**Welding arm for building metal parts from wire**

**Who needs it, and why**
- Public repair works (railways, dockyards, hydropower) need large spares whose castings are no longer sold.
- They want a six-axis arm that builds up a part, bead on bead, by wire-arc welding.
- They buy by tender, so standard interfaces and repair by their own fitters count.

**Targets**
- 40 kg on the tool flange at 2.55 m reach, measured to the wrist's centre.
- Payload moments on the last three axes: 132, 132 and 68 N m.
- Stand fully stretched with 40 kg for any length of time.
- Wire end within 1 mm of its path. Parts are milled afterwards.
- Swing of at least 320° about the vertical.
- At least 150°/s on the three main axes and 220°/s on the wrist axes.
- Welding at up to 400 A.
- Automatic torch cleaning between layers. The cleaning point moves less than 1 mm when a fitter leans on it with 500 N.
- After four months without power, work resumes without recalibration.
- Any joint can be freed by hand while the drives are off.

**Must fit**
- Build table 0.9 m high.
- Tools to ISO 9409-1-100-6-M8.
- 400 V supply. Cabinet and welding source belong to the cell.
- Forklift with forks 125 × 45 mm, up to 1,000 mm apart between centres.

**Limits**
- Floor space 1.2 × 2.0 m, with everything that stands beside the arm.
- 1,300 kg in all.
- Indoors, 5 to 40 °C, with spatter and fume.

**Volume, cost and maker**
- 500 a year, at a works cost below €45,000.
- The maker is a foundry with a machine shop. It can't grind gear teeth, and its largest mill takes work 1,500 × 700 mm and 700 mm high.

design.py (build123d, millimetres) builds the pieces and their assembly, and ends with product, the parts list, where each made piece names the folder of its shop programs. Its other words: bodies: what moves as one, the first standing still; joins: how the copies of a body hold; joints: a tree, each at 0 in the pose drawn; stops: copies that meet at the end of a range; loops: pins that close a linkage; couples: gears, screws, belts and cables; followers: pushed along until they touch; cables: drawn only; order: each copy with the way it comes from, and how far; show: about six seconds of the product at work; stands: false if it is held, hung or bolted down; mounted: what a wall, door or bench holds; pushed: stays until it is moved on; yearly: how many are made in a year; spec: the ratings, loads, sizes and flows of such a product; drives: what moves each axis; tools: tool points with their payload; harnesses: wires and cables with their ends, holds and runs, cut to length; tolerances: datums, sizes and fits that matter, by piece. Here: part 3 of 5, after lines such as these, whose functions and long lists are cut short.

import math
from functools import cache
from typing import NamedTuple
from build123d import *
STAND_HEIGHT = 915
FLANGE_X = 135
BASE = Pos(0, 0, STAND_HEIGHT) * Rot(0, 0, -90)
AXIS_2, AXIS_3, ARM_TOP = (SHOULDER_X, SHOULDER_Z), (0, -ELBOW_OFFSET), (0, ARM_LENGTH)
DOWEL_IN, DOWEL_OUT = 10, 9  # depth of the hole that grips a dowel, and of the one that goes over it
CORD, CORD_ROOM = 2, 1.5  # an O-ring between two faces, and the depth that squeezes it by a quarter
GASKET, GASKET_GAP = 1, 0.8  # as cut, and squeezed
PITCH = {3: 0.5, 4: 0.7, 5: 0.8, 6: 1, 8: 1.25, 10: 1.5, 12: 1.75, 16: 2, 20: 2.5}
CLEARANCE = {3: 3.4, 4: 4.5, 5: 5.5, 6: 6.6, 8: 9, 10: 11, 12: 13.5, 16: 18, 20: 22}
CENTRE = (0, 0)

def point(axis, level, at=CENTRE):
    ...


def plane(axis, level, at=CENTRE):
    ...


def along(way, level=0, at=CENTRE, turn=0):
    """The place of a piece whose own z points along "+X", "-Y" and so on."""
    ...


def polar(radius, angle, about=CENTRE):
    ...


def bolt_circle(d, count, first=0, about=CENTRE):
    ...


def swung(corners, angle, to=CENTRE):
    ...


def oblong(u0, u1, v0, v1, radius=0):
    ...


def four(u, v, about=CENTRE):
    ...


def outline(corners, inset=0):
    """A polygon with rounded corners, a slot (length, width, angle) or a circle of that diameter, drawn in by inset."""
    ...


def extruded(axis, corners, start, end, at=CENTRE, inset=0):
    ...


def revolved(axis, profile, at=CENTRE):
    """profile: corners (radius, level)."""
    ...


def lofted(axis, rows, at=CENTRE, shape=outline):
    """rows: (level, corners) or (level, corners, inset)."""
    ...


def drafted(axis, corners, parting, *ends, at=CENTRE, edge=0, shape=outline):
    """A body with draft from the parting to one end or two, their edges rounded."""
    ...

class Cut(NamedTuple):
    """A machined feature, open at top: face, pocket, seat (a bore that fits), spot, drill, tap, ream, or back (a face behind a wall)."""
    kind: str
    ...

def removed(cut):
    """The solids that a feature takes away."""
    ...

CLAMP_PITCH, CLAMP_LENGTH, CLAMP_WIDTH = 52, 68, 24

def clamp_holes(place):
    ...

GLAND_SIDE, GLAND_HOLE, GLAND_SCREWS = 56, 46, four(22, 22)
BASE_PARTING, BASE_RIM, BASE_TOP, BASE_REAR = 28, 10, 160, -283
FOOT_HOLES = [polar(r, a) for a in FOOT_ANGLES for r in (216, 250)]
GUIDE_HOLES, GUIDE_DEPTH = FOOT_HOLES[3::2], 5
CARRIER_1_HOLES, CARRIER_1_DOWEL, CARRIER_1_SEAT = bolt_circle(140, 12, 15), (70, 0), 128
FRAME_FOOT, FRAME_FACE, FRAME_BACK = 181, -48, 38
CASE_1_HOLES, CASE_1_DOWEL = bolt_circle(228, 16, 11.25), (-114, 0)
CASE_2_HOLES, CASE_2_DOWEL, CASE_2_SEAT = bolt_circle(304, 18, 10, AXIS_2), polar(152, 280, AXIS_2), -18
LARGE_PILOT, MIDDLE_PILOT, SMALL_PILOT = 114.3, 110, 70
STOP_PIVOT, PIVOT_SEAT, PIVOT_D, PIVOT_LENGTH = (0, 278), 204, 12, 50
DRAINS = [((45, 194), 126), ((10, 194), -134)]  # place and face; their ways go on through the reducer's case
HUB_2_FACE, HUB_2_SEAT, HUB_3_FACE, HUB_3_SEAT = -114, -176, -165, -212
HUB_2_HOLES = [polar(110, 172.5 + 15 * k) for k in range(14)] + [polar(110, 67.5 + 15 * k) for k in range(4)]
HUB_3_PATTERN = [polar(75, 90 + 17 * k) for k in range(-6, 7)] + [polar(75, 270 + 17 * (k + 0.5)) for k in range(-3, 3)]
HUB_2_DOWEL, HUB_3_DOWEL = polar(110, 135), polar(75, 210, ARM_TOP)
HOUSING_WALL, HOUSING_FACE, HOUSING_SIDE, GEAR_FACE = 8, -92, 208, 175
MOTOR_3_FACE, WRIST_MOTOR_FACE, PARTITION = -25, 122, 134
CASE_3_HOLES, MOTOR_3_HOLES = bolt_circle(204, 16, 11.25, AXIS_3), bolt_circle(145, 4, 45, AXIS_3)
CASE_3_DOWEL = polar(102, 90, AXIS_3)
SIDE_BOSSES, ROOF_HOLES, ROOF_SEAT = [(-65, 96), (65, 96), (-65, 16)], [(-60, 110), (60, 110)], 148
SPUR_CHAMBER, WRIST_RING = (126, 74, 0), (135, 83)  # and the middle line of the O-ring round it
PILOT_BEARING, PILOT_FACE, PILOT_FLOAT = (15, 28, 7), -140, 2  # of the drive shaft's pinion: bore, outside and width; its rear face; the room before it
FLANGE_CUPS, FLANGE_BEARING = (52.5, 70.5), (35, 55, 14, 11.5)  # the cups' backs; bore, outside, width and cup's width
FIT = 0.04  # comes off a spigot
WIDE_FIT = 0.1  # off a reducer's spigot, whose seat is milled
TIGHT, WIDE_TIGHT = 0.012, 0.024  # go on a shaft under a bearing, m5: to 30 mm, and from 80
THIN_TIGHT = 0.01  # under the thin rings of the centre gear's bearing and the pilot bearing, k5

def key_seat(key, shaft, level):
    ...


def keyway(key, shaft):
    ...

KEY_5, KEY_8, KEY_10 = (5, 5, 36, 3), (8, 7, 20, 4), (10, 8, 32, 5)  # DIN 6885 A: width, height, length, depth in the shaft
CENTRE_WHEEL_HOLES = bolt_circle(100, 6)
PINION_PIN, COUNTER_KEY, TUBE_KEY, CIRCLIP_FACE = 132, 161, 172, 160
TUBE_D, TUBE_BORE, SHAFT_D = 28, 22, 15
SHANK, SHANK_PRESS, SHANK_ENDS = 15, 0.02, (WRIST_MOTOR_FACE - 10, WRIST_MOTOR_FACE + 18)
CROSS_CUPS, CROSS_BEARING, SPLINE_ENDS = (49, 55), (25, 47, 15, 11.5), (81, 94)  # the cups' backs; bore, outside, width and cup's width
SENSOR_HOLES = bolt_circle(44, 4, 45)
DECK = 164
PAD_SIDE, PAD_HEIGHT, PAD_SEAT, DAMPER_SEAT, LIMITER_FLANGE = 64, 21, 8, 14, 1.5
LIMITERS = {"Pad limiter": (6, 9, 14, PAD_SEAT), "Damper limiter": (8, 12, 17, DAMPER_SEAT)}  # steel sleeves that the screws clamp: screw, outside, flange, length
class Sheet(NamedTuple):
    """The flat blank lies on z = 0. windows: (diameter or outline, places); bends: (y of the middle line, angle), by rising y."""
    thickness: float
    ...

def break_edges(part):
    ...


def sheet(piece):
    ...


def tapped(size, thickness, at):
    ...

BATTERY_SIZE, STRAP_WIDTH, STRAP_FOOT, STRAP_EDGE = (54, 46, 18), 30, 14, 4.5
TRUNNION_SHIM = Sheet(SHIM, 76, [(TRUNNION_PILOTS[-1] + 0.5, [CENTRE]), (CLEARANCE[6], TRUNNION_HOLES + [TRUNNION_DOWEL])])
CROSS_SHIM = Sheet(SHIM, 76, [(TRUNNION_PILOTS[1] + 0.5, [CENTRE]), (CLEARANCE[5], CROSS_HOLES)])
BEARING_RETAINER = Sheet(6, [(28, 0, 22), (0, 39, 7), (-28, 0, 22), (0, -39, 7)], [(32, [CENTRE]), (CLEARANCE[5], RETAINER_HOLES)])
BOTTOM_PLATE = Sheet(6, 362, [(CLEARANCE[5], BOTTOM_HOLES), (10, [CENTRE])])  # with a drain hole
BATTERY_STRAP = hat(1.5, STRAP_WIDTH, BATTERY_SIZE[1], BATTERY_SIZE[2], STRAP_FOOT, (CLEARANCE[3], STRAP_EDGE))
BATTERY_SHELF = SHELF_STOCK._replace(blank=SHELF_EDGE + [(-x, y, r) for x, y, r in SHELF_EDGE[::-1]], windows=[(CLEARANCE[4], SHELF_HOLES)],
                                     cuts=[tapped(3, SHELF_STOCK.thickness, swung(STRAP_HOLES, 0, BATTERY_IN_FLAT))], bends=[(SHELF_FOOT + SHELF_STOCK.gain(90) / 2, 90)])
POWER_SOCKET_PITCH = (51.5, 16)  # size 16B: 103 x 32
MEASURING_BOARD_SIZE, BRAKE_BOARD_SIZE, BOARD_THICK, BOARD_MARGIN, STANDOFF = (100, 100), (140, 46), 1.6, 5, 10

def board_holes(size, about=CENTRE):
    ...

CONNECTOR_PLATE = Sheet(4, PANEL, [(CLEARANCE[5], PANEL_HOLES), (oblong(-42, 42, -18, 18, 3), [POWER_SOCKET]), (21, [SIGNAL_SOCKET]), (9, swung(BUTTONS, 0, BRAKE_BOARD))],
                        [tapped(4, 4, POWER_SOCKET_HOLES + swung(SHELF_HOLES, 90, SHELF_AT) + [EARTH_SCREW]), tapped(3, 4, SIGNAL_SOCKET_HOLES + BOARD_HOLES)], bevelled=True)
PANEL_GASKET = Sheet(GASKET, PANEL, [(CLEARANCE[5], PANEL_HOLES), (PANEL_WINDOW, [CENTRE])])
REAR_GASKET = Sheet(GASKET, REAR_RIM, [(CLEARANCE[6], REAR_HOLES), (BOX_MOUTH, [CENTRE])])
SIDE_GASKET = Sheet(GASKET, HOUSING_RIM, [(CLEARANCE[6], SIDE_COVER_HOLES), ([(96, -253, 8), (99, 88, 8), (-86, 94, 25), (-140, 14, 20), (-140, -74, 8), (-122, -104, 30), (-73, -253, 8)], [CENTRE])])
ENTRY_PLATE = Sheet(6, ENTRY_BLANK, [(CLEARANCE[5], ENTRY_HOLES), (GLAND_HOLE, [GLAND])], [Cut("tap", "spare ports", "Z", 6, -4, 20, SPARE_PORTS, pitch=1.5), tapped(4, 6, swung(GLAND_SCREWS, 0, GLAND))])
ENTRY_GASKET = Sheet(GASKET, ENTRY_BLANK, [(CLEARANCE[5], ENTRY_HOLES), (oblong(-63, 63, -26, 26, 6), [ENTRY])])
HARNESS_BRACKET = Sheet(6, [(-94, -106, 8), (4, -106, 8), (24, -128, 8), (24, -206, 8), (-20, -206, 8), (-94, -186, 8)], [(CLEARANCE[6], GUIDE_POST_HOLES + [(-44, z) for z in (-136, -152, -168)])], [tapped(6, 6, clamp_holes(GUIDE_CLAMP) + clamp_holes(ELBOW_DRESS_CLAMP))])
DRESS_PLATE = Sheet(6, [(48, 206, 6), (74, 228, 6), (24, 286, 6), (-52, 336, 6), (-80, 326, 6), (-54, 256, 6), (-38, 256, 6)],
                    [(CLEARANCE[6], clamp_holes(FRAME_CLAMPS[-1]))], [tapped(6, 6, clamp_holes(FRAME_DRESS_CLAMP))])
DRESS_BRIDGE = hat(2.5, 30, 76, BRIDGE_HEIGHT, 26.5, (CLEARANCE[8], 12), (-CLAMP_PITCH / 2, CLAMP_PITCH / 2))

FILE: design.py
# The dress post stands on the pedestal beside the connector box, and holds the fixed end of the loop round axis 1.
DRESS_POST_AT, DRESS_POST_FOOT, DRESS_POST_HEIGHT, DRESS_POST_SCREWS, LOOP_RISE = (-185, -215), 160, 235, (15, 55), 30  # its foot
DRESS_POST_HOLES = [(DRESS_POST_AT[0] - back, DRESS_POST_AT[1]) for back in DRESS_POST_SCREWS]
POST_STOCK = Sheet(6, [], radius=8)
POST_CLAMP_IN_FLAT = DRESS_POST_FOOT + POST_STOCK.gain(90) + DRESS_POST_HEIGHT - POST_STOCK.thickness
DRESS_POST = POST_STOCK._replace(blank=oblong(-30, 30, 0, POST_CLAMP_IN_FLAT + 40, 6), windows=[(CLEARANCE[8], [(0, back) for back in DRESS_POST_SCREWS])],
                                 cuts=[tapped(6, 6, clamp_holes((0, POST_CLAMP_IN_FLAT, LOOP_RISE)))], bends=[(DRESS_POST_FOOT + POST_STOCK.gain(90) / 2, 90)])

FEEDER_X, FEEDER_Y, FEEDER_Z = (-210, 32), (-30, 190), (200, 398)
FEEDER_RAILS, FEEDER_FEET = (-185, 8), (-41, 201)
BRACKET_KNEE = 131  # the side leg turns in here, by 45 degrees, and again at the deck
BRACKET_STOCK = Sheet(6, [], radius=8)
BRACKET_LINES = (BRACKET_KNEE + BRACKET_STOCK.gain(45) / 2, BRACKET_KNEE + (DECK - BRACKET_KNEE) * math.sqrt(2) + 1.5 * BRACKET_STOCK.gain(45))
DECK_IN_FLAT = (0, BRACKET_LINES[1] + BRACKET_STOCK.gain(45) / 2 - (HOUSING_FACE + DECK - BRACKET_KNEE))
FEEDER_HOLES = [(x, y) for x in FEEDER_RAILS for y in FEEDER_FEET]
FEEDER_BRACKET = BRACKET_STOCK._replace(
    blank=[(-204, 8, 8), (-62, -4, 12), (90, 84, 8), (90, DECK_IN_FLAT[1] + 150, 10), (34, DECK_IN_FLAT[1] + 216, 10), (-204, DECK_IN_FLAT[1] + 216, 10)],
    windows=[(CLEARANCE[8], SIDE_BOSSES + swung(ROOF_HOLES, 0, DECK_IN_FLAT)), ((60, 22, 0), [(-125, 92)])],
    cuts=[tapped(6, 6, swung(FEEDER_HOLES, 0, DECK_IN_FLAT))], bends=[(line, -45) for line in BRACKET_LINES], bevelled=True)

TORCH_BACK, TORCH_LEAN, NECK_BEND = (155, 218), -17, -22  # in the tool's x and z

HOLDER_SENSOR_HOLES, HOLDER_TORCH_HOLES = [(227, 50), (251, 50)], swung([(125, -38), (165, -38)], TORCH_LEAN, TORCH_BACK)
SHIELD_AT, SHIELD_LEAN, SHIELD_PITCH = (366, 104), -15, 9
SHIELD_HOLES = swung([(0, SHIELD_PITCH), (0, -SHIELD_PITCH)], SHIELD_LEAN, SHIELD_AT)
TORCH_HOLDER = Sheet(8, [(216, 39, 4), (262, 39, 4), (292, 104, 12), (368, 82, 4), (380, 122, 4), (257, 161, 6), (216, 62, 6)], [(CLEARANCE[8], HOLDER_SENSOR_HOLES), (CLEARANCE[6], HOLDER_TORCH_HOLES)], [tapped(5, 8, SHIELD_HOLES)])
SPATTER_SHIELD = Sheet(4, [(-18, -10, 3), (18, -10, 3), (18, 22, 1), (104, 22, 3), (104, 66, 6), (-18, 66, 6)], [(CLEARANCE[5], [(SHIELD_PITCH, 0), (-SHIELD_PITCH, 0)])], bends=[(15, -90)], radius=4)

# Pedestal, in the base's frame
COLUMN_X, COLUMN_Y, COLUMN_WALL, PLATE = 500, 420, 12, 25
FLOOR_TOP = -878
COLUMN_FOOT = FLOOR_TOP + PLATE
ANCHORS = [(x, y) for x in (-420, 0, 420) for y in (-625, 625)] + [(450, 0), (-450, 0)]
FLOOR_PLATE = Sheet(20, oblong(-500, 500, -670, 670, 12), [(400, [CENTRE])], [Cut("drill", "anchor holes", "Z", 20, -1, CLEARANCE[20], ANCHORS)], bevelled=True)
FOOT_PLATE = Sheet(PLATE, oblong(-405, 405, -362, 362, 12), [(300, [CENTRE])], bevelled=True)
# The top plate is no part of the weldment. It is milled flat on its own, bedded in chocking resin on a flange inside the column's mouth, and screwed down once that has set.
TOP_STOCK, TOP_THICK, BED, BED_PROUD, FLANGE_THICK = 30, 28, 12, 2, 20  # bed and flange
COLUMN_TOP, COLUMN_MOUTH = -TOP_THICK - BED_PROUD, oblong(COLUMN_WALL - COLUMN_X / 2, COLUMN_X / 2 - COLUMN_WALL, COLUMN_WALL - COLUMN_Y / 2, COLUMN_Y / 2 - COLUMN_WALL, 6)
TOP_HOLES, TOP_SCREW_SEAT, FLANGE_WINDOW = four(205, 165) + four(60, 165) + four(205, 85), 15, oblong(-165, 165, -125, 125, 30)
TOP_CLAMPING = bolt_circle(250, 4, 45)  # sunk screws hold it on the mill
COLUMN_FLANGE = Sheet(FLANGE_THICK, COLUMN_MOUTH, [(FLANGE_WINDOW, [CENTRE])], [tapped(12, FLANGE_THICK, TOP_HOLES)])
TOP_PLATE = Sheet(TOP_STOCK, [(280, 205, 10), (235, 258, 10), (-235, 258, 10), (-280, 205, 10), (-280, -205, 10), (-235, -258, 10), (235, -258, 10), (280, -205, 10)], [(200, [CENTRE])],
                  [Cut("spot", "clamping seats", "Z", TOP_STOCK, TOP_THICK - 8, 20, TOP_CLAMPING), Cut("drill", "clamping holes", "Z", TOP_STOCK, -1, 10.5, TOP_CLAMPING),
                   Cut("face", "mounting face", "Z", TOP_STOCK + 1, TOP_THICK, oblong(-300, 300, -280, 280, 27)),
                   Cut("seat", "guide bush seats", "Z", TOP_THICK, TOP_THICK - GUIDE_DEPTH, 25, GUIDE_HOLES), Cut("spot", "counterbores", "Z", TOP_THICK, TOP_SCREW_SEAT, 20, TOP_HOLES),
                   Cut("drill", "screw holes", "Z", TOP_SCREW_SEAT, -1, CLEARANCE[12], TOP_HOLES), tapped(16, TOP_THICK, FOOT_HOLES), tapped(8, TOP_THICK, DRESS_POST_HOLES)], bevelled=True)
WALL_WINDOWS = [(72, [(0, -170)]), (12, four(45, 100, (0, -170)))]
END_WALL = Sheet(COLUMN_WALL, oblong(-COLUMN_Y / 2, COLUMN_Y / 2, COLUMN_FOOT, COLUMN_TOP), WALL_WINDOWS + [((130, 76, 0), [(0, -795)])], bevelled=True)
SIDE_WALL = Sheet(COLUMN_WALL, oblong(COLUMN_WALL - COLUMN_X / 2, COLUMN_X / 2 - COLUMN_WALL, COLUMN_FOOT, COLUMN_TOP), WALL_WINDOWS, bevelled=True)
GUSSET = Sheet(COLUMN_WALL, [(14, 0), (135, 0), (135, 14), (12, 425), (0, 425), (0, 14)], bevelled=True)
OUTRIGGER_TOP, POST_Y, CLEANER_Y, CLEANER_FOOT = -112, 1045, 830, -32
CLEANER_HOLES = four(62, 70)
CLEANER_PLATE = Sheet(COLUMN_WALL, oblong(-76, 76, -84, 84, 8), [(20, [CENTRE])], [tapped(8, COLUMN_WALL, CLEANER_HOLES)])
# Hollow sections: width, height, wall, length
FORK_TUBE, OUTRIGGER, POST, CLEANER_STAND = (200, 120, 6, 980), (100, 140, 5, 880), (60, 60, 4, 600), (80, 120, 4, CLEANER_FOOT - COLUMN_WALL - OUTRIGGER_TOP)


def hollow_section(width, height, wall_thickness, length):
    with BuildPart() as tube:
        with BuildSketch():
            RectangleRounded(width, height, 2 * wall_thickness)
            RectangleRounded(width - 2 * wall_thickness, height - 2 * wall_thickness, wall_thickness, mode=Mode.SUBTRACT)
        extrude(amount=length)
        break_edges(tube.part)
    return tube.part


def bare_board(size):
    with BuildPart() as board:
        with BuildSketch():
            Rectangle(*size)
            with Locations(*board_holes(size)):
                Circle(1.6, mode=Mode.SUBTRACT)
        extrude(amount=BOARD_THICK)
    return board.part


def make_trunnion_shim():
    return sheet(TRUNNION_SHIM)


def make_cross_shim():
    return sheet(CROSS_SHIM)


def make_bearing_retainer():
    return sheet(BEARING_RETAINER)


def make_bottom_plate():
    return sheet(BOTTOM_PLATE)


def make_battery_strap():
    return sheet(BATTERY_STRAP)


def make_battery_shelf():
    return sheet(BATTERY_SHELF)


def make_connector_plate():
    return sheet(CONNECTOR_PLATE)


def make_panel_gasket():
    return sheet(PANEL_GASKET)


def make_rear_gasket():
    return sheet(REAR_GASKET)


def make_side_gasket():
    return sheet(SIDE_GASKET)


def make_entry_plate():
    return sheet(ENTRY_PLATE)


def make_entry_gasket():
    return sheet(ENTRY_GASKET)


def make_harness_bracket():
    return sheet(HARNESS_BRACKET)


def make_dress_plate():
    return sheet(DRESS_PLATE)


def make_dress_post():
    return sheet(DRESS_POST)


def make_dress_bridge():
    return sheet(DRESS_BRIDGE)


def make_feeder_bracket():
    return sheet(FEEDER_BRACKET)


def make_torch_holder():
    return sheet(TORCH_HOLDER)


def make_spatter_shield():
    return sheet(SPATTER_SHIELD)


def make_floor_plate():
    return sheet(FLOOR_PLATE)


def make_foot_plate():
    return sheet(FOOT_PLATE)


def make_top_plate():
    return sheet(TOP_PLATE)


def make_column_flange():
    return sheet(COLUMN_FLANGE)


def make_resin_bed():
    return sheet(Sheet(BED, COLUMN_MOUTH, [(FLANGE_WINDOW, [CENTRE]), (CLEARANCE[12], TOP_HOLES)]))


def make_end_wall():
    return sheet(END_WALL)


def make_side_wall():
    return sheet(SIDE_WALL)


def make_gusset():
    return sheet(GUSSET)


def make_cleaner_plate():
    return sheet(CLEANER_PLATE)


def make_fork_tube():
    return hollow_section(*FORK_TUBE)


def make_outrigger():
    return hollow_section(*OUTRIGGER)


def make_post():
    return hollow_section(*POST)


def make_cleaner_stand():
    return hollow_section(*CLEANER_STAND)


def make_measuring_board():
    return bare_board(MEASURING_BOARD_SIZE)


def make_brake_board():
    return bare_board(BRAKE_BOARD_SIZE)


# ---------------------------------------------------------------- standard parts
HEADS = {3: (5.5, 2.5), 4: (7, 3), 5: (8.5, 4), 6: (10, 5), 8: (13, 6), 10: (16, 8), 12: (18, 10), 16: (24, 14)}  # ISO 4762: head, key
BUTTON_HEADS = {4: (7.6, 2.2, 2.5), 5: (9.5, 2.75, 3)}  # ISO 7380: head, height, key
SEAL_PRESS = 0.2  # a rubber-covered seal is so much larger than its bore, DIN 3760
LIP_PRESS = 0.2  # and its lip so much smaller than its shaft, as drawn
DIAMOND_FIT = 0.06  # comes off a diamond pin's head


def hexagon(flats):
    return bolt_circle(flats / math.cos(math.radians(30)), 6)


def built(solids, less=()):
    with BuildPart() as part:
        add(solids)
        if less:
            add(less, mode=Mode.SUBTRACT)
    return part.part


def ring(bore, outside, start, end, at=CENTRE):
    return revolved("Z", oblong(bore / 2, outside / 2, start, end), at)


def holes(d, start, end, places, axis="Z"):
    return [extruded(axis, d, start, end, at) for at in places]


def threads(d, start, end, places, axis="Z", male=False, pitch=0):
    return [{"male": male, "d": d, "pitch": pitch or PITCH[d], "from": list(point(axis, start, at)), "to": list(point(axis, end, at))} for at in places]


@cache
def make_screw(standard, d, length):
    shank = [(0, -length), (d * 0.42, -length), (d / 2, d * 0.08 - length), (d / 2, 0)]
    if standard == "ISO7380":
        head, high, key = BUTTON_HEADS[d]
        top = [(head / 2, 0), (head / 2, 0.4), (head * 0.4, high * 0.65), (head * 0.22, high)]
    else:
        (head, key), high = HEADS[d], d
        top = [(head / 2, 0), (head / 2, 0.9 * d), (head / 2 - d / 10, d)]
    return built([revolved("Z", [*shank, *top, (0, high)])], [extruded("Z", hexagon(key), 0.45 * high, high)])


def make_nut(d, flats, height):  # ISO 4032
    return built([extruded("Z", hexagon(flats), 0, height)], holes(d, 0, height, [CENTRE]))


def make_ring(bore, outside, length):
    return built([ring(bore, outside, 0, length)])


def make_limiter(screw, outside, flange, length):
    return built([ring(CLEARANCE[screw], outside, 0, length), ring(CLEARANCE[screw], flange, length - LIMITER_FLANGE, length)])


def make_pivot_screw():  # ISO 7379
    return built([extruded("Z", 18, 0, 9), extruded("Z", PIVOT_D - FIT, 0, -PIVOT_LENGTH), extruded("Z", 10, -PIVOT_LENGTH, -PIVOT_LENGTH - 16)], [extruded("Z", hexagon(6), 4, 9)])


def make_end_cap(bore, width):
    """The open side lies on z = 0."""
    return built([extruded("Z", bore + SEAL_PRESS, 0, width)], [extruded("Z", bore - 4, 0, width - 1.5)])


def make_dowel(d, length):
    return built([revolved("Z", [(0, 0), (0.4 * d, 0), (d / 2, d / 10), (d / 2, length - d / 10), (0.4 * d, length), (0, length)])])


def make_diamond_pin(d, length):
    """Its shank is a dowel's. Its head bears on two lands at +-y, and gives 0.14 mm either way along x."""
    land, reach = d / 5, (d - DIAMOND_FIT) / 2
    tip = land / 2 + math.sqrt(reach ** 2 - land ** 2 / 4) * math.tan(math.radians(30))
    with BuildPart() as pin:
        add(revolved("Z", [(0, 0), (0.4 * d, 0), ((d + TIGHT) / 2, d / 10), ((d + TIGHT) / 2, DOWEL_IN), (reach, DOWEL_IN), (reach, length - d / 10), (0.4 * d, length), (0, length)]))
        add([extruded("Z", swung([(tip, 0), polar(d, 120, (tip, 0)), (d, 0), polar(d, -120, (tip, 0))], turn), DOWEL_IN, length) for turn in (0, 180)], mode=Mode.SUBTRACT)
    return pin.part


def make_spring_pin(d, length):
    return built([ring(0.6 * d, d, -length / 2, length / 2)], [extruded("Z", oblong(0, d, -0.2, 0.2), -length, length)])


def make_key(width, height, length, depth):
    """The shaft's crown is at x = 0."""
    return built([extruded("X", (length, width, 90), -depth, height - depth)])


def bearing_lands(bore, outside):
    return bore + 0.32 * (outside - bore), outside - 0.3 * (outside - bore)


def raceway(land, width):
    return [(land, 0.3 * width), (land - 0.1 * width, 0.5 * width), (land, 0.7 * width)]


def make_ball_inner(bore, outside, width):
    first, second, *others = oblong(bore / 2, bearing_lands(bore, outside)[0] / 2, 0, width, 0.3)
    return built([revolved("Z", [first, second, *raceway(second[0], width), *others])])


def make_ball_outer(bore, outside, width):
    """With the balls and shields."""
    a, b = (d / 2 for d in bearing_lands(bore, outside))
    return built([revolved("Z", [(a + 0.05, 0.6), (b, 0.6), (b, 0), (outside / 2, 0, 0.4), (outside / 2, width, 0.4), (b, width), (b, width - 0.6), (a + 0.05, width - 0.6),
                                *raceway(a + 0.05, width)[::-1]])])


def make_taper_cup(bore, outside, width, cup):
    """Its back lies on z = 0."""
    section = (outside - bore) / 2
    return built([revolved("Z", [(outside / 2 - 0.42 * section, 0), (outside / 2, 0, 0.6), (outside / 2, cup), (outside / 2 - 0.17 * section, cup)])])


def make_taper_cone(bore, outside, width, cup):
    """With the rollers and cage; its back lies at z = width."""
    section, race = (outside - bore) / 2, outside / 2 - 0.04
    return built([revolved("Z", [(bore / 2, 0), (bore / 2 + 0.25 * section, 0), (race - 0.395 * section, 0.1 * cup), (race - 0.195 * section, 0.9 * cup), (bore / 2 + 0.45 * section, width), (bore / 2, width, 0.6)])])


def make_shaft_seal(bore, outside, width):
    """The air side lies on z = 0."""
    section = [(0.93, 0), (1, 0.1), (1, 0.9), (0.93, 1), (0.72, 1), (0.72, 0.28), (0.34, 0.28), (0.4, 0.88), (0.23, 0.95), (0, 0.72), (0.2, 0.28), (0.22, 0)]
    return built([revolved("Z", [((bore - LIP_PRESS + a * (outside + SEAL_PRESS + LIP_PRESS - bore)) / 2, b * width) for a, b in section])])


def make_o_ring(bore, cord):
    with BuildPart() as seal:
        Torus((bore + cord) / 2, cord / 2)
    return seal.part


def make_wrist_o_ring():
    """As it lies in its oblong groove."""
    length, width = WRIST_RING
    straight = (length - width) / 2
    cord = plane("X", straight, (-width / 2, 0)) * outline(2)
    half = [Solid.revolve(cord, 180, Axis((straight, 0, 0), (0, 0, 1))), Solid.extrude(cord, (-2 * straight, 0, 0))]
    return built(half + [solid.rotate(Axis.Z, 180) for solid in half])


def make_circlip():  # DIN 471 30 x 1.5
    lugs = [(side * 4.1, -16.6) for side in (1, -1)]
    return built([extruded("Z", 34.2, 0, 1.5, (0, 0.7)), *holes(oblong(-2, 2, -2.2, 3, 0.5), 0, 1.5, lugs)], [extruded("Z", 28.6, 0, 1.5), extruded("Z", oblong(-2.1, 2.1, -20, 0), 0, 1.5), *holes(2, 0, 1.5, lugs)])


PLUGS = {"Oil plug": (16, 12, 21, 8), "Small plug": (10, 8, 14, 5), "Blanking plug": (20, 6, 28, 10)}  # thread, its length, head, key


def make_plug(d, length, head, key):
    return built([extruded("Z", d, -length, 0), extruded("Z", head, 0, 3)], [extruded("Z", hexagon(key), -0.35 * length, 3)])


def make_standoff():
    return built([extruded("Z", hexagon(5.5), 0, STANDOFF), extruded("Z", 3, -4, 0)], holes(3, 3, STANDOFF, [CENTRE]))


def make_button_boot():
    return built([revolved("Z", [(3.2, -1), (5.2, -1), (5.2, 0), (4.5, 0), (4.5, 4), (6, 4), (5, 7, 1.5), (0, 7.5), (0, -4.7), (2, -4.7), (2, 5.5), (3.2, 5.5)])])


def make_anchor():
    return built([extruded("Z", 70, 0, STAND_HEIGHT + FLOOR_TOP - FLOOR_PLATE.thickness), extruded("Z", 20, 0, 80)])


CLAMPS = {"Trunk clamp": (30, 36, 58), "Harness clamp": (24, 20, 38), "Dress clamp": (44, 27, 53)}  # bore, height of the bore, height in all
CLAMP_HEAD = 6
GLAND_BORE, GLAND_LENGTH, GLAND_FLANGE = 24, 22, 10
CLIP_BORE, CLIP_MIDDLE, CLIP_FLOOR = 24, 21, 3


def make_clamp(bore, middle, height):
    # The cable runs along x. Both halves are drawn as one
    screws = clamp_holes((0, 0, 0))
    block = [(-CLAMP_LENGTH / 2, 0), (CLAMP_LENGTH / 2, 0), (CLAMP_LENGTH / 2, height, 6), (-CLAMP_LENGTH / 2, height, 6)]
    half = CLAMP_WIDTH / 2
    way = revolved("X", [(0, -half), (bore / 2 + 2, -half), (bore / 2, 4 - half), (bore / 2, half - 4), (bore / 2 + 2, half), (0, half)], (0, middle))
    return built([extruded("X", block, -half, half)], [way, *holes(CLEARANCE[6], 0, height, screws), *holes(11, height - CLAMP_HEAD, height, screws)])


def make_harness_clip():
    """The cable snaps in from above, and runs along x."""
    r, middle = CLIP_BORE / 2, (0, CLIP_MIDDLE)
    mouth = [(-8, CLIP_MIDDLE), (8, CLIP_MIDDLE), (8, CLIP_MIDDLE + 10), (12, CLIP_MIDDLE + 16), (-12, CLIP_MIDDLE + 16), (-8, CLIP_MIDDLE + 10)]
    return built([extruded("X", oblong(-8, 8, 0, CLIP_MIDDLE - r + 4), -8, 8), extruded("X", CLIP_BORE + 5, -8, 8, middle)],
                 [extruded("X", CLIP_BORE, -8, 8, middle), extruded("X", mouth, -8, 8), extruded("Z", CLEARANCE[5], 0, CLIP_FLOOR), extruded("Z", 10, CLIP_FLOOR, CLIP_MIDDLE)])


def make_gland():
    """Two halves that close round the harness; they are drawn as one, with their seam"""
    half = GLAND_SIDE / 2
    with BuildPart() as gland:
        add([extruded("Z", oblong(-half, half, -half, half, 6), 0, GLAND_FLANGE), revolved("Z", [(0, 0), (18, 0), (18, GLAND_LENGTH, 4), (0, GLAND_LENGTH)])])
        add([extruded("Z", GLAND_BORE, 0, GLAND_LENGTH), *holes(CLEARANCE[4], 0, GLAND_FLANGE, GLAND_SCREWS)], mode=Mode.SUBTRACT)
        add([extruded("Z", swung(oblong(17, half, -0.2, 0.2), a), GLAND_FLANGE - 1, GLAND_LENGTH) for a in (90, 270)], mode=Mode.SUBTRACT)
    return gland.part


def make_power_socket():
    return built([extruded("Z", oblong(-57, 57, -22, 22, 4), 0, 4), extruded("Z", oblong(-46, 46, -21, 21, 5), 4, 29), extruded("Z", oblong(-40, 40, -17, 17, 3), -14, 0), *holes(8, -26, 26, [(32, 18), (-32, 18)], "Y")],
                 [extruded("Z", oblong(-42, 42, -17, 17, 3), 14, 29), *holes(CLEARANCE[4], 0, 4, four(*POWER_SOCKET_PITCH)), *holes(3, 6, 14, [(9 * k - 31.5, v) for k in range(8) for v in (-10.5, -3.5, 3.5, 10.5)])])


def make_signal_socket():
    return built([extruded("Z", oblong(-16, 16, -16, 16, 3), 0, 3), extruded("Z", 23, 3, 22), extruded("Z", 20, -10, 0)], [extruded("Z", 19, 10, 22), *holes(CLEARANCE[3], 0, 3, four(12, 12))])


def make_battery():
    """The strap lies between its end caps."""
    length, width, height = BATTERY_SIZE
    caps = [extruded("X", oblong(-width / 2 - 2, width / 2 + 2, 0, height + 2, 4), side * (STRAP_WIDTH / 2 + 0.1), side * length / 2) for side in (1, -1)]
    return built([extruded("X", oblong(-width / 2, width / 2, 0, height, 4), -length / 2, length / 2), *caps])


# ---------------------------------------------------------------- servo motors: the flange lies on z = 0, the shaft points up
STATOR, BRAKE, REAR_SHIELD, RESOLVER = (0.14, 0.58), (0.62, 0.75), (0.75, 0.8), (0.8, 0.9)  # parts of the length


class Motor(NamedTuple):
    side: float
    length: float
    flange: float
    pilot: float
    circle: float
    screw: float
    journal: float
    core: float  # outside diameter of the stator's laminations
    stack: float = 0  # by so much its laminations are longer than in the frame's standard motor
    stator: tuple = STATOR  # where its windings begin and end

    @property
    def bore(self):
        return 5 / 8 * self.core

    @property
    def holes(self):
        return bolt_circle(self.circle, 4, 45)

    def level(self, part):
        return -round(part * (self.length - self.stack)) - self.stack * (part > STATOR[0])


# Axis 2 has no balancer, so its motor holds the stretched arm alone: its stator fills the case from the front shield to the brake
LARGE_MOTOR = Motor(180, 243, 18, LARGE_PILOT, 200, 12, 40, core=160, stator=(0.11, 0.6))
MIDDLE_MOTOR, SMALL_MOTOR = Motor(130, 236, 16, MIDDLE_PILOT, 145, 8, 30, core=104), Motor(80, 182, 12, SMALL_PILOT, 90, 6, 25, core=64, stack=22)
SOCKET_LEVEL, SOCKET_PITCH, SOCKET_HEIGHT = 0.89, 36, 12


def motor_sockets(motor):
    """Mouths of the power and the resolver socket, and the way that the plugs come out."""
    if motor is SMALL_MOTOR:
        return [(0, side * SOCKET_PITCH / 3, -motor.length - 6) for side in (1, -1)], (0, 0, -1)
    return [(motor.side / 2 + SOCKET_HEIGHT, side * SOCKET_PITCH / 2, motor.level(SOCKET_LEVEL)) for side in (1, -1)], (1, 0, 0)


def make_motor_case(motor):
    half, tail, lid = motor.side / 2, -motor.length, motor.level(0.78)
    notch = motor.holes[0][0] - HEADS[motor.screw][0] / 2 - 1.5
    body = [corner for a in range(0, 360, 90) for corner in swung([(half, notch - 4, 2), (notch, notch, motor.screw * 0.7), (notch - 4, half, 2)], a)]
    cap = [corner for a in range(0, 360, 90) for corner in swung([(half, 2 * notch - half + 2, 4), (2 * notch - half + 2, half, 4)], a)]
    mouths, way = motor_sockets(motor)
    with BuildPart() as case:
        add([extruded("Z", motor.pilot - FIT, 0, 4), extruded("Z", oblong(-half, half, -half, half, half / 4), 0, -motor.flange), extruded("Z", body, -motor.flange, lid),
             lofted("Z", [(lid, cap), (tail + 3, cap), (tail, cap, 2)])])
        add(holes(7, tail, tail - 3, bolt_circle(0.9 * motor.side, 8, 22.5)))
        add([extruded("Z", oblong(-8, 8, -9, 9, 1), tail, z, (x, y)) if way[2] else extruded("X", d, half - 1, x, (y, z)) for d, (x, y, z) in zip((26, 16), mouths)])
        if motor is not SMALL_MOTOR:  # the seam of the lid, and two screw pockets in each side of the rear cap but the sockets'
            add(extruded("Z", cap, tail + 5, tail + 6, inset=-1) - extruded("Z", cap, tail + 5, tail + 6, inset=0.7), mode=Mode.SUBTRACT)
            add([extruded("Z", 9, tail + 14, tail + 26, at) for a in (90, 180, 270) for at in swung([(half, 0.2 * motor.side), (half, -0.2 * motor.side)], a)], mode=Mode.SUBTRACT)
        if motor is LARGE_MOTOR:  # cooling ribs
            add([extruded("Z", swung(oblong(half - 2.5, half + 1, side * v - 1.5, side * v + 1.5), a), -motor.flange - 1, -165) for a in range(0, 360, 90) for side in (1, -1) for v in (21, 27, 33, 39)], mode=Mode.SUBTRACT)
        add([extruded("Z", motor.core, -motor.flange - 3, motor.level(REAR_SHIELD[0])), extruded("Z", 0.8 * motor.side, motor.level(REAR_SHIELD[1]), tail + 4),
             extruded("Z", motor.journal + 0.1, 4, tail + 4)], mode=Mode.SUBTRACT)
        add(holes(CLEARANCE[motor.screw], 0, -motor.flange, motor.holes), mode=Mode.SUBTRACT)
    return case.part


def make_stator(motor):
    front, back = (motor.level(part) for part in motor.stator)
    return built([ring(motor.bore, motor.core, back + 8, front - 8), ring(1.08 * motor.bore, 1.48 * motor.bore, back, front)])


def make_brake(motor):
    return built([ring(motor.journal + 1, 0.72 * motor.side, motor.level(BRAKE[1]), motor.level(BRAKE[0]))])


def make_resolver(motor):
    return built([ring(motor.journal + 1, 2 * motor.journal + 8, motor.level(RESOLVER[1]), motor.level(RESOLVER[0]))])


LARGE_SHAFT, MIDDLE_SHAFT = (32, 9, 58, KEY_10, 34, 8), (24, 14, 42, KEY_8, 27, 10)  # diameter, shoulder, end, key, its level, end thread


def make_rotor(motor):
    magnets = extruded("Z", motor.bore - 1.5, motor.level(motor.stator[1]) + 8, motor.level(motor.stator[0]) - 8)
    if motor is SMALL_MOTOR:
        floor, end = (level - WRIST_MOTOR_FACE for level in SHANK_ENDS)
        return built([magnets, extruded("Z", motor.journal, motor.level(RESOLVER[1]), end)], [extruded("Z", SHANK, floor, end), extruded("Y", 4, -motor.journal, motor.journal, (0, PINION_PIN - WRIST_MOTOR_FACE))])
    d, shoulder, end, key, level, thread = LARGE_SHAFT if motor is LARGE_MOTOR else MIDDLE_SHAFT
    return built([magnets, extruded("Z", motor.journal, motor.level(RESOLVER[1]), shoulder), revolved("Z", [(0, shoulder), (d / 2, shoulder), (d / 2, end, 0.8), (0, end)])],
                 [*removed(key_seat(key, d, level)), extruded("Z", thread, end - 22, end)])


# ---------------------------------------------------------------- cycloidal reducers, along z at their link's levels; discs, cranks and pins lie inside the carrier
def ring_groove(pilot, level):
    return ring(pilot - 4.8, pilot + 2, level - 2, level + 2)


def carrier_body(d, start, end, bearings, play=0):
    """Between two preloaded main bearings."""
    a, b = bearings
    return revolved("Z", [(0, start), (d / 2 + play, start), (d / 2 + play, a), (d / 2 - 6 + play, a + 6), (d / 2 - 6 + play, b - 6), (d / 2 + play, b), (d / 2 + play, end), (0, end)])


CARRIER_1, CARRIER_2, CARRIER_3 = (176, BASE_TOP, 236, (172, 228)), (244, HUB_2_FACE, 20, (-84, 10)), (172, HUB_3_FACE, -76, (-140, -84))
CASE_2_NOSE, CASE_2_END = 260, 16  # holds the inner main bearing, beyond the pilot, in the frame's oil room
HUB_RECESS, HUB_RECESS_FLOOR = 58, 8  # in carrier 2, round the hub of its input gear
O_RING_LEVELS = {1: 185.5, 2: -8, 3: -85}
VENT_3, VENT_3_FACE = -133, 111


def make_reducer_1_case():
    return built([extruded("Z", 246, 163, FRAME_FOOT), extruded("Z", 210 - WIDE_FIT, FRAME_FOOT, 236)],
                 [carrier_body(*CARRIER_1, 0.05), ring_groove(210, O_RING_LEVELS[1]), *holes(CLEARANCE[10], 163, FRAME_FOOT, CASE_1_HOLES),
                  extruded("Z", 8, FRAME_FOOT - DOWEL_OUT, FRAME_FOOT, CASE_1_DOWEL), *(extruded("Y", 6, face / 3, face, at) for at, face in DRAINS)])


def make_reducer_1_carrier():
    return built([carrier_body(*CARRIER_1), extruded("Z", 90 - FIT, 155, BASE_TOP)],
                 [extruded("Z", 65.2, 155, 205), extruded("Z", 84.1, 204.9, 236), *holes(12, BASE_TOP, BASE_TOP + 22, CARRIER_1_HOLES), extruded("Z", 8, BASE_TOP, BASE_TOP + DOWEL_OUT, CARRIER_1_DOWEL)])


def make_reducer_1_centre_gear():
    return built([extruded("Z", 84, 205, 248), extruded("Z", 118, 248, 262), extruded("Z", 80 + THIN_TIGHT, 262, 293)], [extruded("Z", 68, 205, 293), *holes(8, 248, 262, CENTRE_WHEEL_HOLES)])


def make_reducer_2_case():
    return built([extruded("Z", 284, -110, -38), extruded("Z", 325, -38, CASE_2_SEAT), extruded("Z", 276 - WIDE_FIT, CASE_2_SEAT, 6),
                  revolved("Z", [(0, 6), (CASE_2_NOSE / 2, 6), (CASE_2_NOSE / 2, CASE_2_END, 2), (0, CASE_2_END)])],
                 [carrier_body(*CARRIER_2, 0.05), ring_groove(276, O_RING_LEVELS[2]), *holes(CLEARANCE[12], -38, CASE_2_SEAT, facing(CASE_2_HOLES, AXIS_2)),
                  *holes(8, -38, CASE_2_SEAT, facing([CASE_2_DOWEL], AXIS_2))])


def facing(places, about=CENTRE):
    """Places (x, z) of a link as a piece sees them whose own z points along +y."""
    return [(u - about[0], about[1] - v) for u, v in places]


def make_reducer_2_carrier():
    return built([carrier_body(*CARRIER_2), extruded("Z", 180 - WIDE_FIT, HUB_2_FACE - 6, HUB_2_FACE)],
                 [extruded("Z", 28.2, -80, HUB_RECESS_FLOOR), extruded("Z", HUB_RECESS, HUB_RECESS_FLOOR, CARRIER_2[2]),
                  *holes(12, HUB_2_FACE, HUB_2_FACE + 22, facing(HUB_2_HOLES)), *holes(8, HUB_2_FACE, HUB_2_FACE + DOWEL_OUT, facing([HUB_2_DOWEL]))])


def make_reducer_3_case():
    places = facing(CASE_3_HOLES, AXIS_3)
    return built([extruded("Z", 224, -160, HOUSING_FACE), extruded("Z", 186 - WIDE_FIT, HOUSING_FACE, -76)],
                 [carrier_body(*CARRIER_3, 0.05), ring_groove(186, O_RING_LEVELS[3]), *holes(CLEARANCE[8], -160, HOUSING_FACE, places), *holes(14, -160, -144, places),
                  *holes(8, HOUSING_FACE - DOWEL_OUT, HOUSING_FACE, facing([CASE_3_DOWEL], AXIS_3)),
                  *(extruded("X", d, VENT_3_FACE - deep, VENT_3_FACE + 3, (0, VENT_3)) for d, deep in ((16, 0), (10, 9), (6, 34)))])


def make_reducer_3_carrier():
    return built([carrier_body(*CARRIER_3), extruded("Z", 110 - WIDE_FIT, HUB_3_FACE - 5, HUB_3_FACE)],
                 [extruded("Z", 22.2, -145, -76), *holes(10, HUB_3_FACE, HUB_3_FACE + 21, facing(HUB_3_PATTERN)), *holes(8, HUB_3_FACE, HUB_3_FACE + DOWEL_OUT, facing([HUB_3_DOWEL], ARM_TOP))])


INPUT_GEARS = {2: (LARGE_SHAFT, 52, 28, 142), 3: (MIDDLE_SHAFT, 42, 22, 105)}  # motor shaft, hub, stem, tip


def make_input_gear(shaft, hub, stem, tip):
    d, shoulder, end, key, _, thread = shaft
    width, reach = keyway(key, d)
    return built([extruded("Z", hub, shoulder, end + 7), extruded("Z", stem, end, tip)],
                 [extruded("Z", d, shoulder, end + 1), extruded("Z", oblong(0, reach, -width / 2, width / 2), shoulder, end), extruded("Z", CLEARANCE[thread], end, tip)])


# ---------------------------------------------------------------- welding units
FEEDER_OUTLET, FEEDER_INLET, FEEDER_NOSE, RAIL_TOP = (22, 268), (130, 276), 90, DECK + 18
WIRE_WAY = 10  # from the feed rolls to the contact tip: the liner lies in it


def make_feeder_case():
    (left, right), (low, top) = FEEDER_Y, FEEDER_Z
    hood = [(left, low, 4), (right, low, 4), (right, top - 48, 8), (right - 48, top, 8), (left + 44, top, 8), (left, top - 52, 8)]
    back, front = FEEDER_X
    return built([lofted("X", [(back, hood, 3), (back + 3, hood), (front - 3, hood), (front, hood, 3)])], [extruded("X", oblong(left + 8, right - 8, low, 318), front - 12, front)])

def make_feeder_chassis():
    (left, right), (low, top), (back, front) = FEEDER_Y, FEEDER_Z, FEEDER_X
    return built([*[extruded("Z", oblong(x - 16, x + 16, FEEDER_FEET[0] - 10, FEEDER_FEET[1] + 10, 4), DECK + 6, RAIL_TOP) for x in FEEDER_RAILS],
                  extruded("Z", oblong(back, front, left, right, 4), RAIL_TOP, low), extruded("X", oblong(left + 8, right - 8, low, 318), front - 12, front - 4),
                  *holes(54, front - 4, FEEDER_NOSE, [FEEDER_OUTLET, FEEDER_INLET], "X")],
                 [*holes(CLEARANCE[6], DECK, RAIL_TOP, FEEDER_HOLES), extruded("X", WIRE_WAY, front - 12, FEEDER_NOSE, FEEDER_OUTLET)])


def make_feeder_latch():
    return built([drafted("Z", oblong(-20, 20, -11, 11, 4), 0, 6, edge=2)])


SENSOR_FACE, SENSOR_SOCKET, HOLDER_SIDE, LUG = FLANGE_X + 22, (180, 0, 50), 4, 12


def make_collision_sensor():
    return built([revolved("X", [(0, SENSOR_FACE), (42, SENSOR_FACE), (42, 196), (40, 196), (40, 208), (42, 208), (42, 214, 2), (35, 215), (35, 246, 5), (25, 248), (25, 264, 4), (0, 264)]),
                  extruded("Y", oblong(216, 262, 20, 60, 4), HOLDER_SIDE, HOLDER_SIDE + LUG), extruded("Z", 12, 40, SENSOR_SOCKET[2], SENSOR_SOCKET[:2])],
                 [*holes(6, SENSOR_FACE, SENSOR_FACE + 14, SENSOR_HOLES, "X"), *holes(8, HOLDER_SIDE, HOLDER_SIDE + LUG, HOLDER_SENSOR_HOLES, "Y")])


def make_sensor_bellows():
    return built([revolved("X", [(40, 196), (42.5, 196, 1), (42.5, 208, 1), (40, 208)])])


TORCH = Pos(TORCH_BACK[0], 0, TORCH_BACK[1]) * Rot(0, -TORCH_LEAN, 0)  # the torch lies along its own x
TORCH_BODY, NECK_STRAIGHT, NECK_RADIUS, NECK_END, NECK_D = 235, 335, 120, 52, 19
NECK_TIP = Pos(NECK_STRAIGHT, 0, -NECK_RADIUS) * Rot(0, -NECK_BEND, 0) * Pos(NECK_END, 0, NECK_RADIUS)
BOOT_STRAIGHT, BOOT_RADIUS, BOOT_BEND, BOOT_ROLL, BOOT_D = 50, 50, 65, 35, 56
BOOT_MOUTH = Rot(BOOT_ROLL, 0, 0) * Pos(-BOOT_STRAIGHT, 0, -BOOT_RADIUS) * Rot(0, -BOOT_BEND, 0) * Pos(0, 0, BOOT_RADIUS)
TORCH_LUG_HOLES = [(125, -38), (165, -38)]


def make_torch_body():
    return built([revolved("X", [(0, 0), (26, 0), (26, 14, 2), (21, 16), (21, 150), (24, 150), (24, 176), (30, 178), (30, 190, 3), (22, 192), (22, 222, 3), (15, TORCH_BODY), (0, TORCH_BODY)]),
                  extruded("Y", oblong(112, 175, -48, -12, 5), HOLDER_SIDE, HOLDER_SIDE + LUG)],
                 [*holes(6, HOLDER_SIDE, HOLDER_SIDE + LUG, TORCH_LUG_HOLES, "Y"), extruded("Y", oblong(170, 200, -40, -25), -30, HOLDER_SIDE), extruded("X", WIRE_WAY, 0, TORCH_BODY)])


def make_torch_drive():
    """The pull motor's housing on the torch's underside."""
    return built([drafted("Z", oblong(18, 104, -17, 17, 10), -8, -46, edge=5)], [extruded("X", 42, 0, 150)])


def make_torch_boot():
    section = plane("X", -BOOT_STRAIGHT) * outline(BOOT_D).make_holes([Wire.make_circle(WIRE_WAY / 2)])
    bend = Solid.revolve(section, BOOT_BEND, Axis((-BOOT_STRAIGHT, 0, -BOOT_RADIUS), (0, -1, 0)))
    return built([solid.rotate(Axis.X, BOOT_ROLL) for solid in (bend, Solid.extrude(section, (BOOT_STRAIGHT, 0, 0)))])


def make_torch_neck():
    section = outline(NECK_D).make_holes([Wire.make_circle(WIRE_WAY / 2)])
    return built([Solid.extrude(plane("X", TORCH_BODY) * section, (NECK_STRAIGHT - TORCH_BODY, 0, 0)),
                  Solid.revolve(plane("X", NECK_STRAIGHT) * section, -NECK_BEND, Axis((NECK_STRAIGHT, 0, -NECK_RADIUS), (0, 1, 0))),
                  NECK_TIP * Solid.extrude(plane("X", 0) * section, (-NECK_END, 0, 0))])


def make_gas_nozzle():
    return built([revolved("X", [(NECK_D / 2, -8), (15, -8, 1), (15, 14, 1), (12.5, 16), (12.5, 66), (10.5, 78), (8.5, 78), (10.5, 66), (10.5, 0), (NECK_D / 2, 0)])])


def make_contact_tip():
    """With its gas diffuser and the wire's end."""
    return built([revolved("X", [(0, 0), (8, 0), (8, 36), (5, 42), (5, 70), (2.5, 77), (0.6, 77), (0.6, 92), (0, 92)])],
                 [revolved("X", oblong(0.6, WIRE_WAY / 2, 0, 32)), *(extruded(axis, 3, side * 2, side * 9, (28, 0)) for axis in "YZ" for side in (1, -1))])


def make_cleaner_body():
    hood = [(-95, 288, 6), (95, 288, 6), (95, 480, 8), (72, 506, 8), (-95, 506, 8)]
    return built([extruded("Z", oblong(-76, 76, -84, 84, 8), 0, 8), extruded("Z", oblong(-52, 52, -90, 100, 6), 8, 58), extruded("Z", oblong(-52, -24, -80, 60, 6), 58, 290),
                  extruded("X", hood, -52, 52), extruded("Z", oblong(-40, 27, -262, -215, 6), 250, 375), extruded("Y", oblong(-40, -20, 300, 350), -216, -94)], holes(CLEARANCE[8], 0, 8, CLEANER_HOLES))


def make_cleaner_bottle():
    return built([drafted("Z", oblong(-22, 50, -78, 92, 18), 58, 215, edge=10), *holes(30, 214, 236, [(14, -40), (14, 50)])])


def make_cleaner_bin():
    """Catches the wire ends."""
    side = [(-275, 262), (-222, 136), (-100, 136), (-100, 262)]
    return built([extruded("X", side, -52, 30), extruded("Y", oblong(-52, -24, 180, 240), -100, -80)], [extruded("X", side, -50, 28, inset=2), extruded("X", oblong(-271, -102, 259, 263), -50, 28)])


def make_cleaner_cutter():
    return built([extruded("X", oblong(-205, -105, 310, 420, 8), -20, 36), extruded("Z", 40, 262, 310, (8, -150))])


# ---------------------------------------------------------------- pieces and their places
PIECES, PLACES, BODIES = {}, {}, {}
RED, BLACK = "#e8281c paint", "#1b1b1b paint"
IRON, ALLOY, GEAR_STEEL, STEEL, MILD = "ductile iron", "aluminium A356", "case-hardening steel 16MnCr5", "steel C45", "mild steel S235"
BAR_ALLOY, TOUGH_STEEL = "aluminium 6061-T6", "alloy steel 42CrMo4"


def put(name, body, *places):
    for place in places:
        PLACES.setdefault(name, []).append(place)
        BODIES.setdefault(body, []).append(f"{name}-{len(PLACES[name])}")


def made(name, material, finish, body, *places, cuts=(), move=Location()):
    PIECES[name] = {"folder": name.lower().replace(" ", "_"), "material": material, "finish": finish}
    planned = [thread for cut in cuts if cut.kind == "tap" for thread in threads(cut.size, cut.top, cut.floor, cut.at, cut.axis, pitch=cut.pitch)]
    if planned:
        PIECES[name]["threads"] = [{**thread, "from": spot(move, *thread["from"]), "to": spot(move, *thread["to"])} for thread in planned]
    put(name, body, *places)


def bought(name, title, body=None, *places, **facts):
    PIECES[name] = {"bought": title, **facts}
    put(name, body, *places)


SCREWS, RINGS, CLAMPED, DOWELLED = {}, {}, {}, {}


def screws(name, d, length, body, link, way, level, places, standard="ISO4762"):
    """Cap screws are of class 12.9, the foot screws of 8.8; every screw is set in thread-locking compound."""
    SCREWS[name] = (standard, d, length)
    bought(name, f"{standard} M{d}x{length}", body, *(link * along(way, level, at) for at in places))


def spot(link, x=0, y=0, z=0):
    return [round(v, 4) for v in (link * Pos(x, y, z)).position]


def heading(link, x=0, y=0, z=0):
    return [round(v, 7) for v in ((link * Pos(x, y, z)).position - link.position).normalized()]


def copies(*names):
    return [copy for name in names for copy in ([f"{name}-{k + 1}" for k in range(len(PLACES[name]))] if name in PLACES else [name])]


def on_body(body, *names):
    return [copy for copy in copies(*names) if copy in BODIES[body]]


BALL_BEARINGS = {"6002": (15, 32, 9), "6203": (17, 40, 12), "6006": (30, 55, 13), "61816": (80, 100, 10), "6902": PILOT_BEARING, "71816": (80, 100, 10)}
TAPER_BEARINGS = {"32920": (100, 140, 25, 20), "32907": FLANGE_BEARING, "32005": CROSS_BEARING, "32004": (20, 42, 15, 12)}
BEARING_TITLES = {"6006": ("deep groove ball bearing 6006-2RS C3, 30 x 55 x 13", 116), "71816": ("angular contact ball bearing 71816-B, 80 x 100 x 10, 40 degree contact angle", 150),
                  "61816": ("deep groove ball bearing 61816-2RS C3, 80 x 100 x 10, greased for life", 150),
                  "32920": ("taper roller bearing 32920, 100 x 140 x 25", 1120), "32907": ("taper roller bearing 32907, 35 x 55 x 14", 120),
                  "32005": ("taper roller bearing 32005, 25 x 47 x 15", 115), "32004": ("taper roller bearing 32004, 20 x 42 x 15", 97)}


def bearing(number, outer, inner, place):
    title, grams = BEARING_TITLES.get(number, (f"BEARING {number}", 0))
    facts = {"material": "bearing steel 100Cr6", "finish": "ground steel", "grams": grams / 2} if grams else {}
    bought(f"Bearing {number} outer", title, outer, place, **facts)
    bought(f"Bearing {number} inner", title, inner, place, **facts)


SEALS = {"Sleeve seal": (65, 85, 8), "Forearm seal": (140, 160, 12), "Tilt seal": (80, 95, 8), "Flange seal": (40, 52, 7),
         "Rear tube seal": (30, 47, 7), "Front tube seal": (30, 55, 7), "Shaft seal": (SHAFT_D, 21, 3)}


def seal(name, body, *places):
    bore, outside, width = SEALS[name]
    bought(name, f"rotary shaft seal {bore} x {outside} x {width}, type A, nbr", body, *places, material="rubber NBR", finish="black rubber", grams=round((outside ** 2 - bore ** 2) * width / 600))


def shim(name, size, body, *places):
    """Picked at assembly from the standard's thicknesses, and lapped."""
    RINGS[name] = (size[0] + 0.1, *size[1:])
    bought(name, "shim ring {} x {} x {}, steel, DIN 988".format(*size), body, *places, material="spring steel", finish="bright steel")


def copper_ring(name, size, body, *places):
    RINGS[name] = (size[0] + 0.2, *size[1:])
    bought(name, "sealing ring DIN 7603 A {} x {} x {}, copper".format(*size), body, *places, material="copper", finish="copper")


def oil_plugs(body, *faces, small=False):
    name, ring_name, size, pitch = ("Small plug", "Small plug ring", (10, 13.5, 1), 1) if small else ("Oil plug", "Plug ring", (16, 20, 1.5), 1.5)
    d, length, _, socket = PLUGS[name]
    copper_ring(ring_name, size, body, *faces)
    bought(name, f"screw plug DIN908 M{d}x{pitch}, steel, hexagon socket {socket}", body, *(face * Pos(0, 0, size[2]) for face in faces),
           material=MILD, finish="zinc steel", threads=threads(d, 0, -length, [CENTRE], male=True, pitch=pitch))


def dowels(seat, body, link, way, face, *places, sunk=DOWEL_IN):
    """They are pressed into the seat, and stand out of its face that way."""
    bought("Dowel", "ISO2338 8x18", body, *(link * along(way, face, at) * Pos(0, 0, -sunk) for at in places))
    DOWELLED.setdefault(seat, []).extend(copies("Dowel")[-len(places):])


def relieved_toward(pilot, link, way, face, at):
    """The place of a diamond pin that stands out of a face, with its lands across the line to the pilot or round dowel."""
    angle = math.degrees(math.atan2(at[1] - pilot[1], at[0] - pilot[0]))
    return link * along(way, face, at, angle if way in ("+X", "-Y", "+Z") else -angle) * Pos(0, 0, -DOWEL_IN)


def diamond_pin(seat, body, link, way, face, at, pilot=CENTRE):
    """It is pressed into the seat, and clocks what a pilot or a round dowel centres, however their distance scatters"""
    bought("Diamond pin", "diamond locating pin 8 x 18, hardened", body, relieved_toward(pilot, link, way, face, at), material="bearing steel 100Cr6", finish="ground steel")
    DOWELLED.setdefault(seat, []).append(copies("Diamond pin")[-1])


def rubber_screw(name, length, body, place):
    """A screw and the sleeve that it clamps."""
    d, outside, _, seat = LIMITERS[f"{name} limiter"]
    bought(f"{name} limiter", f"flanged compression limiter M{d}, {outside} x {seat}", body, place, material=MILD, finish="zinc steel")
    screws(f"{name} screw", d, length, body, place, "+Z", seat, [CENTRE])


def gasket(name, body, face):
    made(name, "rubber NBR", "black rubber", body, face * Pos(0, 0, (GASKET_GAP - GASKET) / 2))


def key(size, body, place, shaft, level):
    bought(f"Key {size[0]}", "round-ended shaft key {} x {} x {}".format(*size), body, place * Pos(shaft / 2, 0, level), material=STEEL, finish="bright steel")


def spring_pin(d, length, body, place):
    bought(f"Spring pin {d}", f"slotted spring pin ISO 8752 {d} x {length}, heavy duty", body, place, material="spring steel", finish="blackened steel")


def clamp(name, body, link, way, level, place, screw=None, reach=8):
    """Places a cable clamp with its two screws, which reach so far under it, and gives it as a hold."""
    bore, middle, height = CLAMPS[name]
    where = link * along(way, level, place[:2], place[2] * (1 if way in ("+X", "-Y", "+Z") else -1))
    bought(name, f"two-part cable clamp, {bore} mm, for two screws M6", body, where, material="PP", finish="black plastic")
    screw = screw or f"{name} screw"
    screws(screw, 6, height - CLAMP_HEAD + reach, body, where, "+Z", height - CLAMP_HEAD, clamp_holes((0, 0, 0)))
    CLAMPED[copies(name)[-1]] = copies(screw)[-2:]
    return {"by": copies(name)[-1], "at": spot(where, z=middle), "along": heading(where, x=1)}


def gland(body, face):
    """Places a split gland with its four screws, and gives it as a hold. The harness is potted to a round plug where the gland seals on it."""
    bought("Gland", f"two-part flanged cable gland, {GLAND_BORE} mm, with split grommet and face seal, IP67", body, face, material="PA6-GF30", finish="black plastic")
    screws("Gland screw", 4, 16, body, face, "+Z", GLAND_FLANGE, GLAND_SCREWS)
    CLAMPED[copies("Gland")[-1]] = copies("Gland screw")[-4:]
    return {"by": copies("Gland")[-1], "at": spot(face, z=GLAND_LENGTH / 2), "along": heading(face, z=-1)}


def mesh(gear, turn, mate, direction):
    """The turn of a mate that lies in that direction, so that its teeth enter the gear's gaps."""
    return direction + 180 - (0.5 - (direction - turn) * gear.teeth / 360) % 1 * 360 / mate.teeth


# Each motor's shaft stands in its gearbox's oil, which a lip seal in the front shield keeps from windings and brake
MOTORS = {LARGE_MOTOR: ("Large", "AC servo motor 180 mm, 400 V, 32 N m, 80 N m peak, 5000 rpm, with 24 V brake 40 N m, resolver and FKM oil seal", 27000),
          MIDDLE_MOTOR: ("Middle", "AC servo motor 130 mm, 400 V, 11 N m, 33 N m peak, 4500 rpm, with 24 V brake, resolver and FKM oil seal", 12000),
          SMALL_MOTOR: ("Small", "AC servo motor 80 mm, long stack, 400 V, 4.5 N m, 13.5 N m peak, 4500 rpm, with 24 V brake, resolver and FKM oil seal", 4200)}
MOTOR_AT = {}  # axis: motor, place, its copies


def servo(axis, motor, body, place, turn=0):
    size, title, grams = MOTORS[motor]
    shaft = LARGE_SHAFT if motor is LARGE_MOTOR else MIDDLE_SHAFT
    small = motor is SMALL_MOTOR
    bought(f"{size} motor case", title, body, place, material=ALLOY, finish=RED, grams=0.33 * grams)
    bought(f"{size} motor stator", title, body, place, material="copper", finish="copper", grams=0.31 * grams)
    bought(f"{size} motor brake", title, body, place, material=STEEL, finish="blackened steel", grams=0.11 * grams)
    bought(f"{size} motor resolver", title, body, place, material=STEEL, finish="zinc steel", grams=0.03 * grams)
    bought(f"{size} motor rotor", title, f"rotor {axis}", place * Rot(0, 0, turn), material=STEEL, finish="bright steel", grams=0.22 * grams, threads=[] if small else threads(shaft[5], shaft[2], shaft[2] - 22, [CENTRE]))
    bought(f"{size} motor O-ring", f"ORING {round(motor.pilot) + CORD}x{CORD}", body, place * Pos(0, 0, CORD_ROOM / 2))
    MOTOR_AT[axis] = (motor, place, [copies(f"{size} motor {part}")[-1] for part in ("case", "stator", "brake", "resolver", "rotor")])


REDUCER_RATIOS = {1: 56, 2: 162, 3: 145}
# All three are ordered with at most 1 arcminute of play
# Reducer 1 is built to order, with roller main bearings for the tilting moments on the base: 6850 N m in work, 14090 N m at an emergency stop
REDUCERS = {1: "hollow cycloidal reducer with main bearings, 56 to 1, 1000 N m", 2: "cycloidal reducer with main bearings, 162 to 1, 4400 N m", 3: "cycloidal reducer with main bearings, 145 to 1, 1225 N m"}


def input_gear(axis, grams, bolt):
    shaft, _, _, tip = INPUT_GEARS[axis]
    place, body = MOTOR_AT[axis][1], f"rotor {axis}"
    bought(f"Reducer {axis} input gear", REDUCERS[axis], body, place, material=GEAR_STEEL, finish="ground steel", grams=grams)
    key(shaft[3], body, place, shaft[0], shaft[4])
    screws(f"Input gear {axis} screw", shaft[5], bolt, body, place, "+Z", tip, [CENTRE])


# The gearboxes run in oil. Their metal-to-metal joints without an O-ring (gear cover, spindle, trunnions and their shims, nose cap) are set in flange sealant

# Pedestal
bought("Anchor", "levelling anchor M20 with floor pad", "stand", *(BASE * along("+Z", -STAND_HEIGHT, at) for at in ANCHORS), material=MILD, finish="zinc steel", threads=threads(20, 80, 20, [CENTRE], male=True))
bought("Anchor washer", "ISO7089 M20", "stand", *(BASE * along("+Z", FLOOR_TOP, at) for at in ANCHORS))
bought("Anchor nut", "ISO4032 M20", "stand", *(BASE * along("+Z", FLOOR_TOP + 3, at) for at in ANCHORS))
made("Floor plate", MILD, BLACK, "stand", BASE * Pos(0, 0, FLOOR_TOP - FLOOR_PLATE.thickness))
made("Foot plate", MILD, BLACK, "stand", BASE * Pos(0, 0, FLOOR_TOP))
made("End wall", MILD, BLACK, "stand", *(BASE * along("+X", x) for x in (COLUMN_X / 2 - COLUMN_WALL, -COLUMN_X / 2)))
made("Side wall", MILD, BLACK, "stand", *(BASE * along("-Y", y) for y in (COLUMN_Y / 2, COLUMN_WALL - COLUMN_Y / 2)))
made("Gusset", MILD, BLACK, "stand", *(BASE * Rot(0, 0, turn) * along("-Y", side * (wide / 2 - 20) + COLUMN_WALL / 2, (deep / 2, COLUMN_FOOT))
                                      for turn, deep, wide in ((0, COLUMN_X, COLUMN_Y), (180, COLUMN_X, COLUMN_Y), (90, COLUMN_Y, COLUMN_X), (270, COLUMN_Y, COLUMN_X)) for side in (1, -1)))
made("Column flange", MILD, BLACK, "stand", BASE * Pos(0, 0, -TOP_THICK - BED - FLANGE_THICK), cuts=COLUMN_FLANGE.cuts)
bought("Resin bed", "pourable epoxy chocking resin", "stand", BASE * Pos(0, 0, -TOP_THICK - BED), material="resin", finish="black plastic", grams=2000)
made("Top plate", MILD, BLACK, "stand", BASE * Pos(0, 0, -TOP_THICK), cuts=TOP_PLATE.cuts)
screws("Top plate screw", 12, 45, "stand", BASE, "+Z", TOP_SCREW_SEAT - TOP_THICK, TOP_HOLES)
made("Fork tube", MILD, BLACK, "stand", *(BASE * along("+X", -FORK_TUBE[3] / 2, (side * 480, FLOOR_TOP + FORK_TUBE[1] / 2)) for side in (1, -1)))
made("Outrigger", MILD, BLACK, "stand", BASE * along("+Y", COLUMN_Y / 2, (0, OUTRIGGER_TOP - OUTRIGGER[1] / 2)))
made("Post", MILD, BLACK, "stand", BASE * Pos(0, POST_Y, OUTRIGGER_TOP))
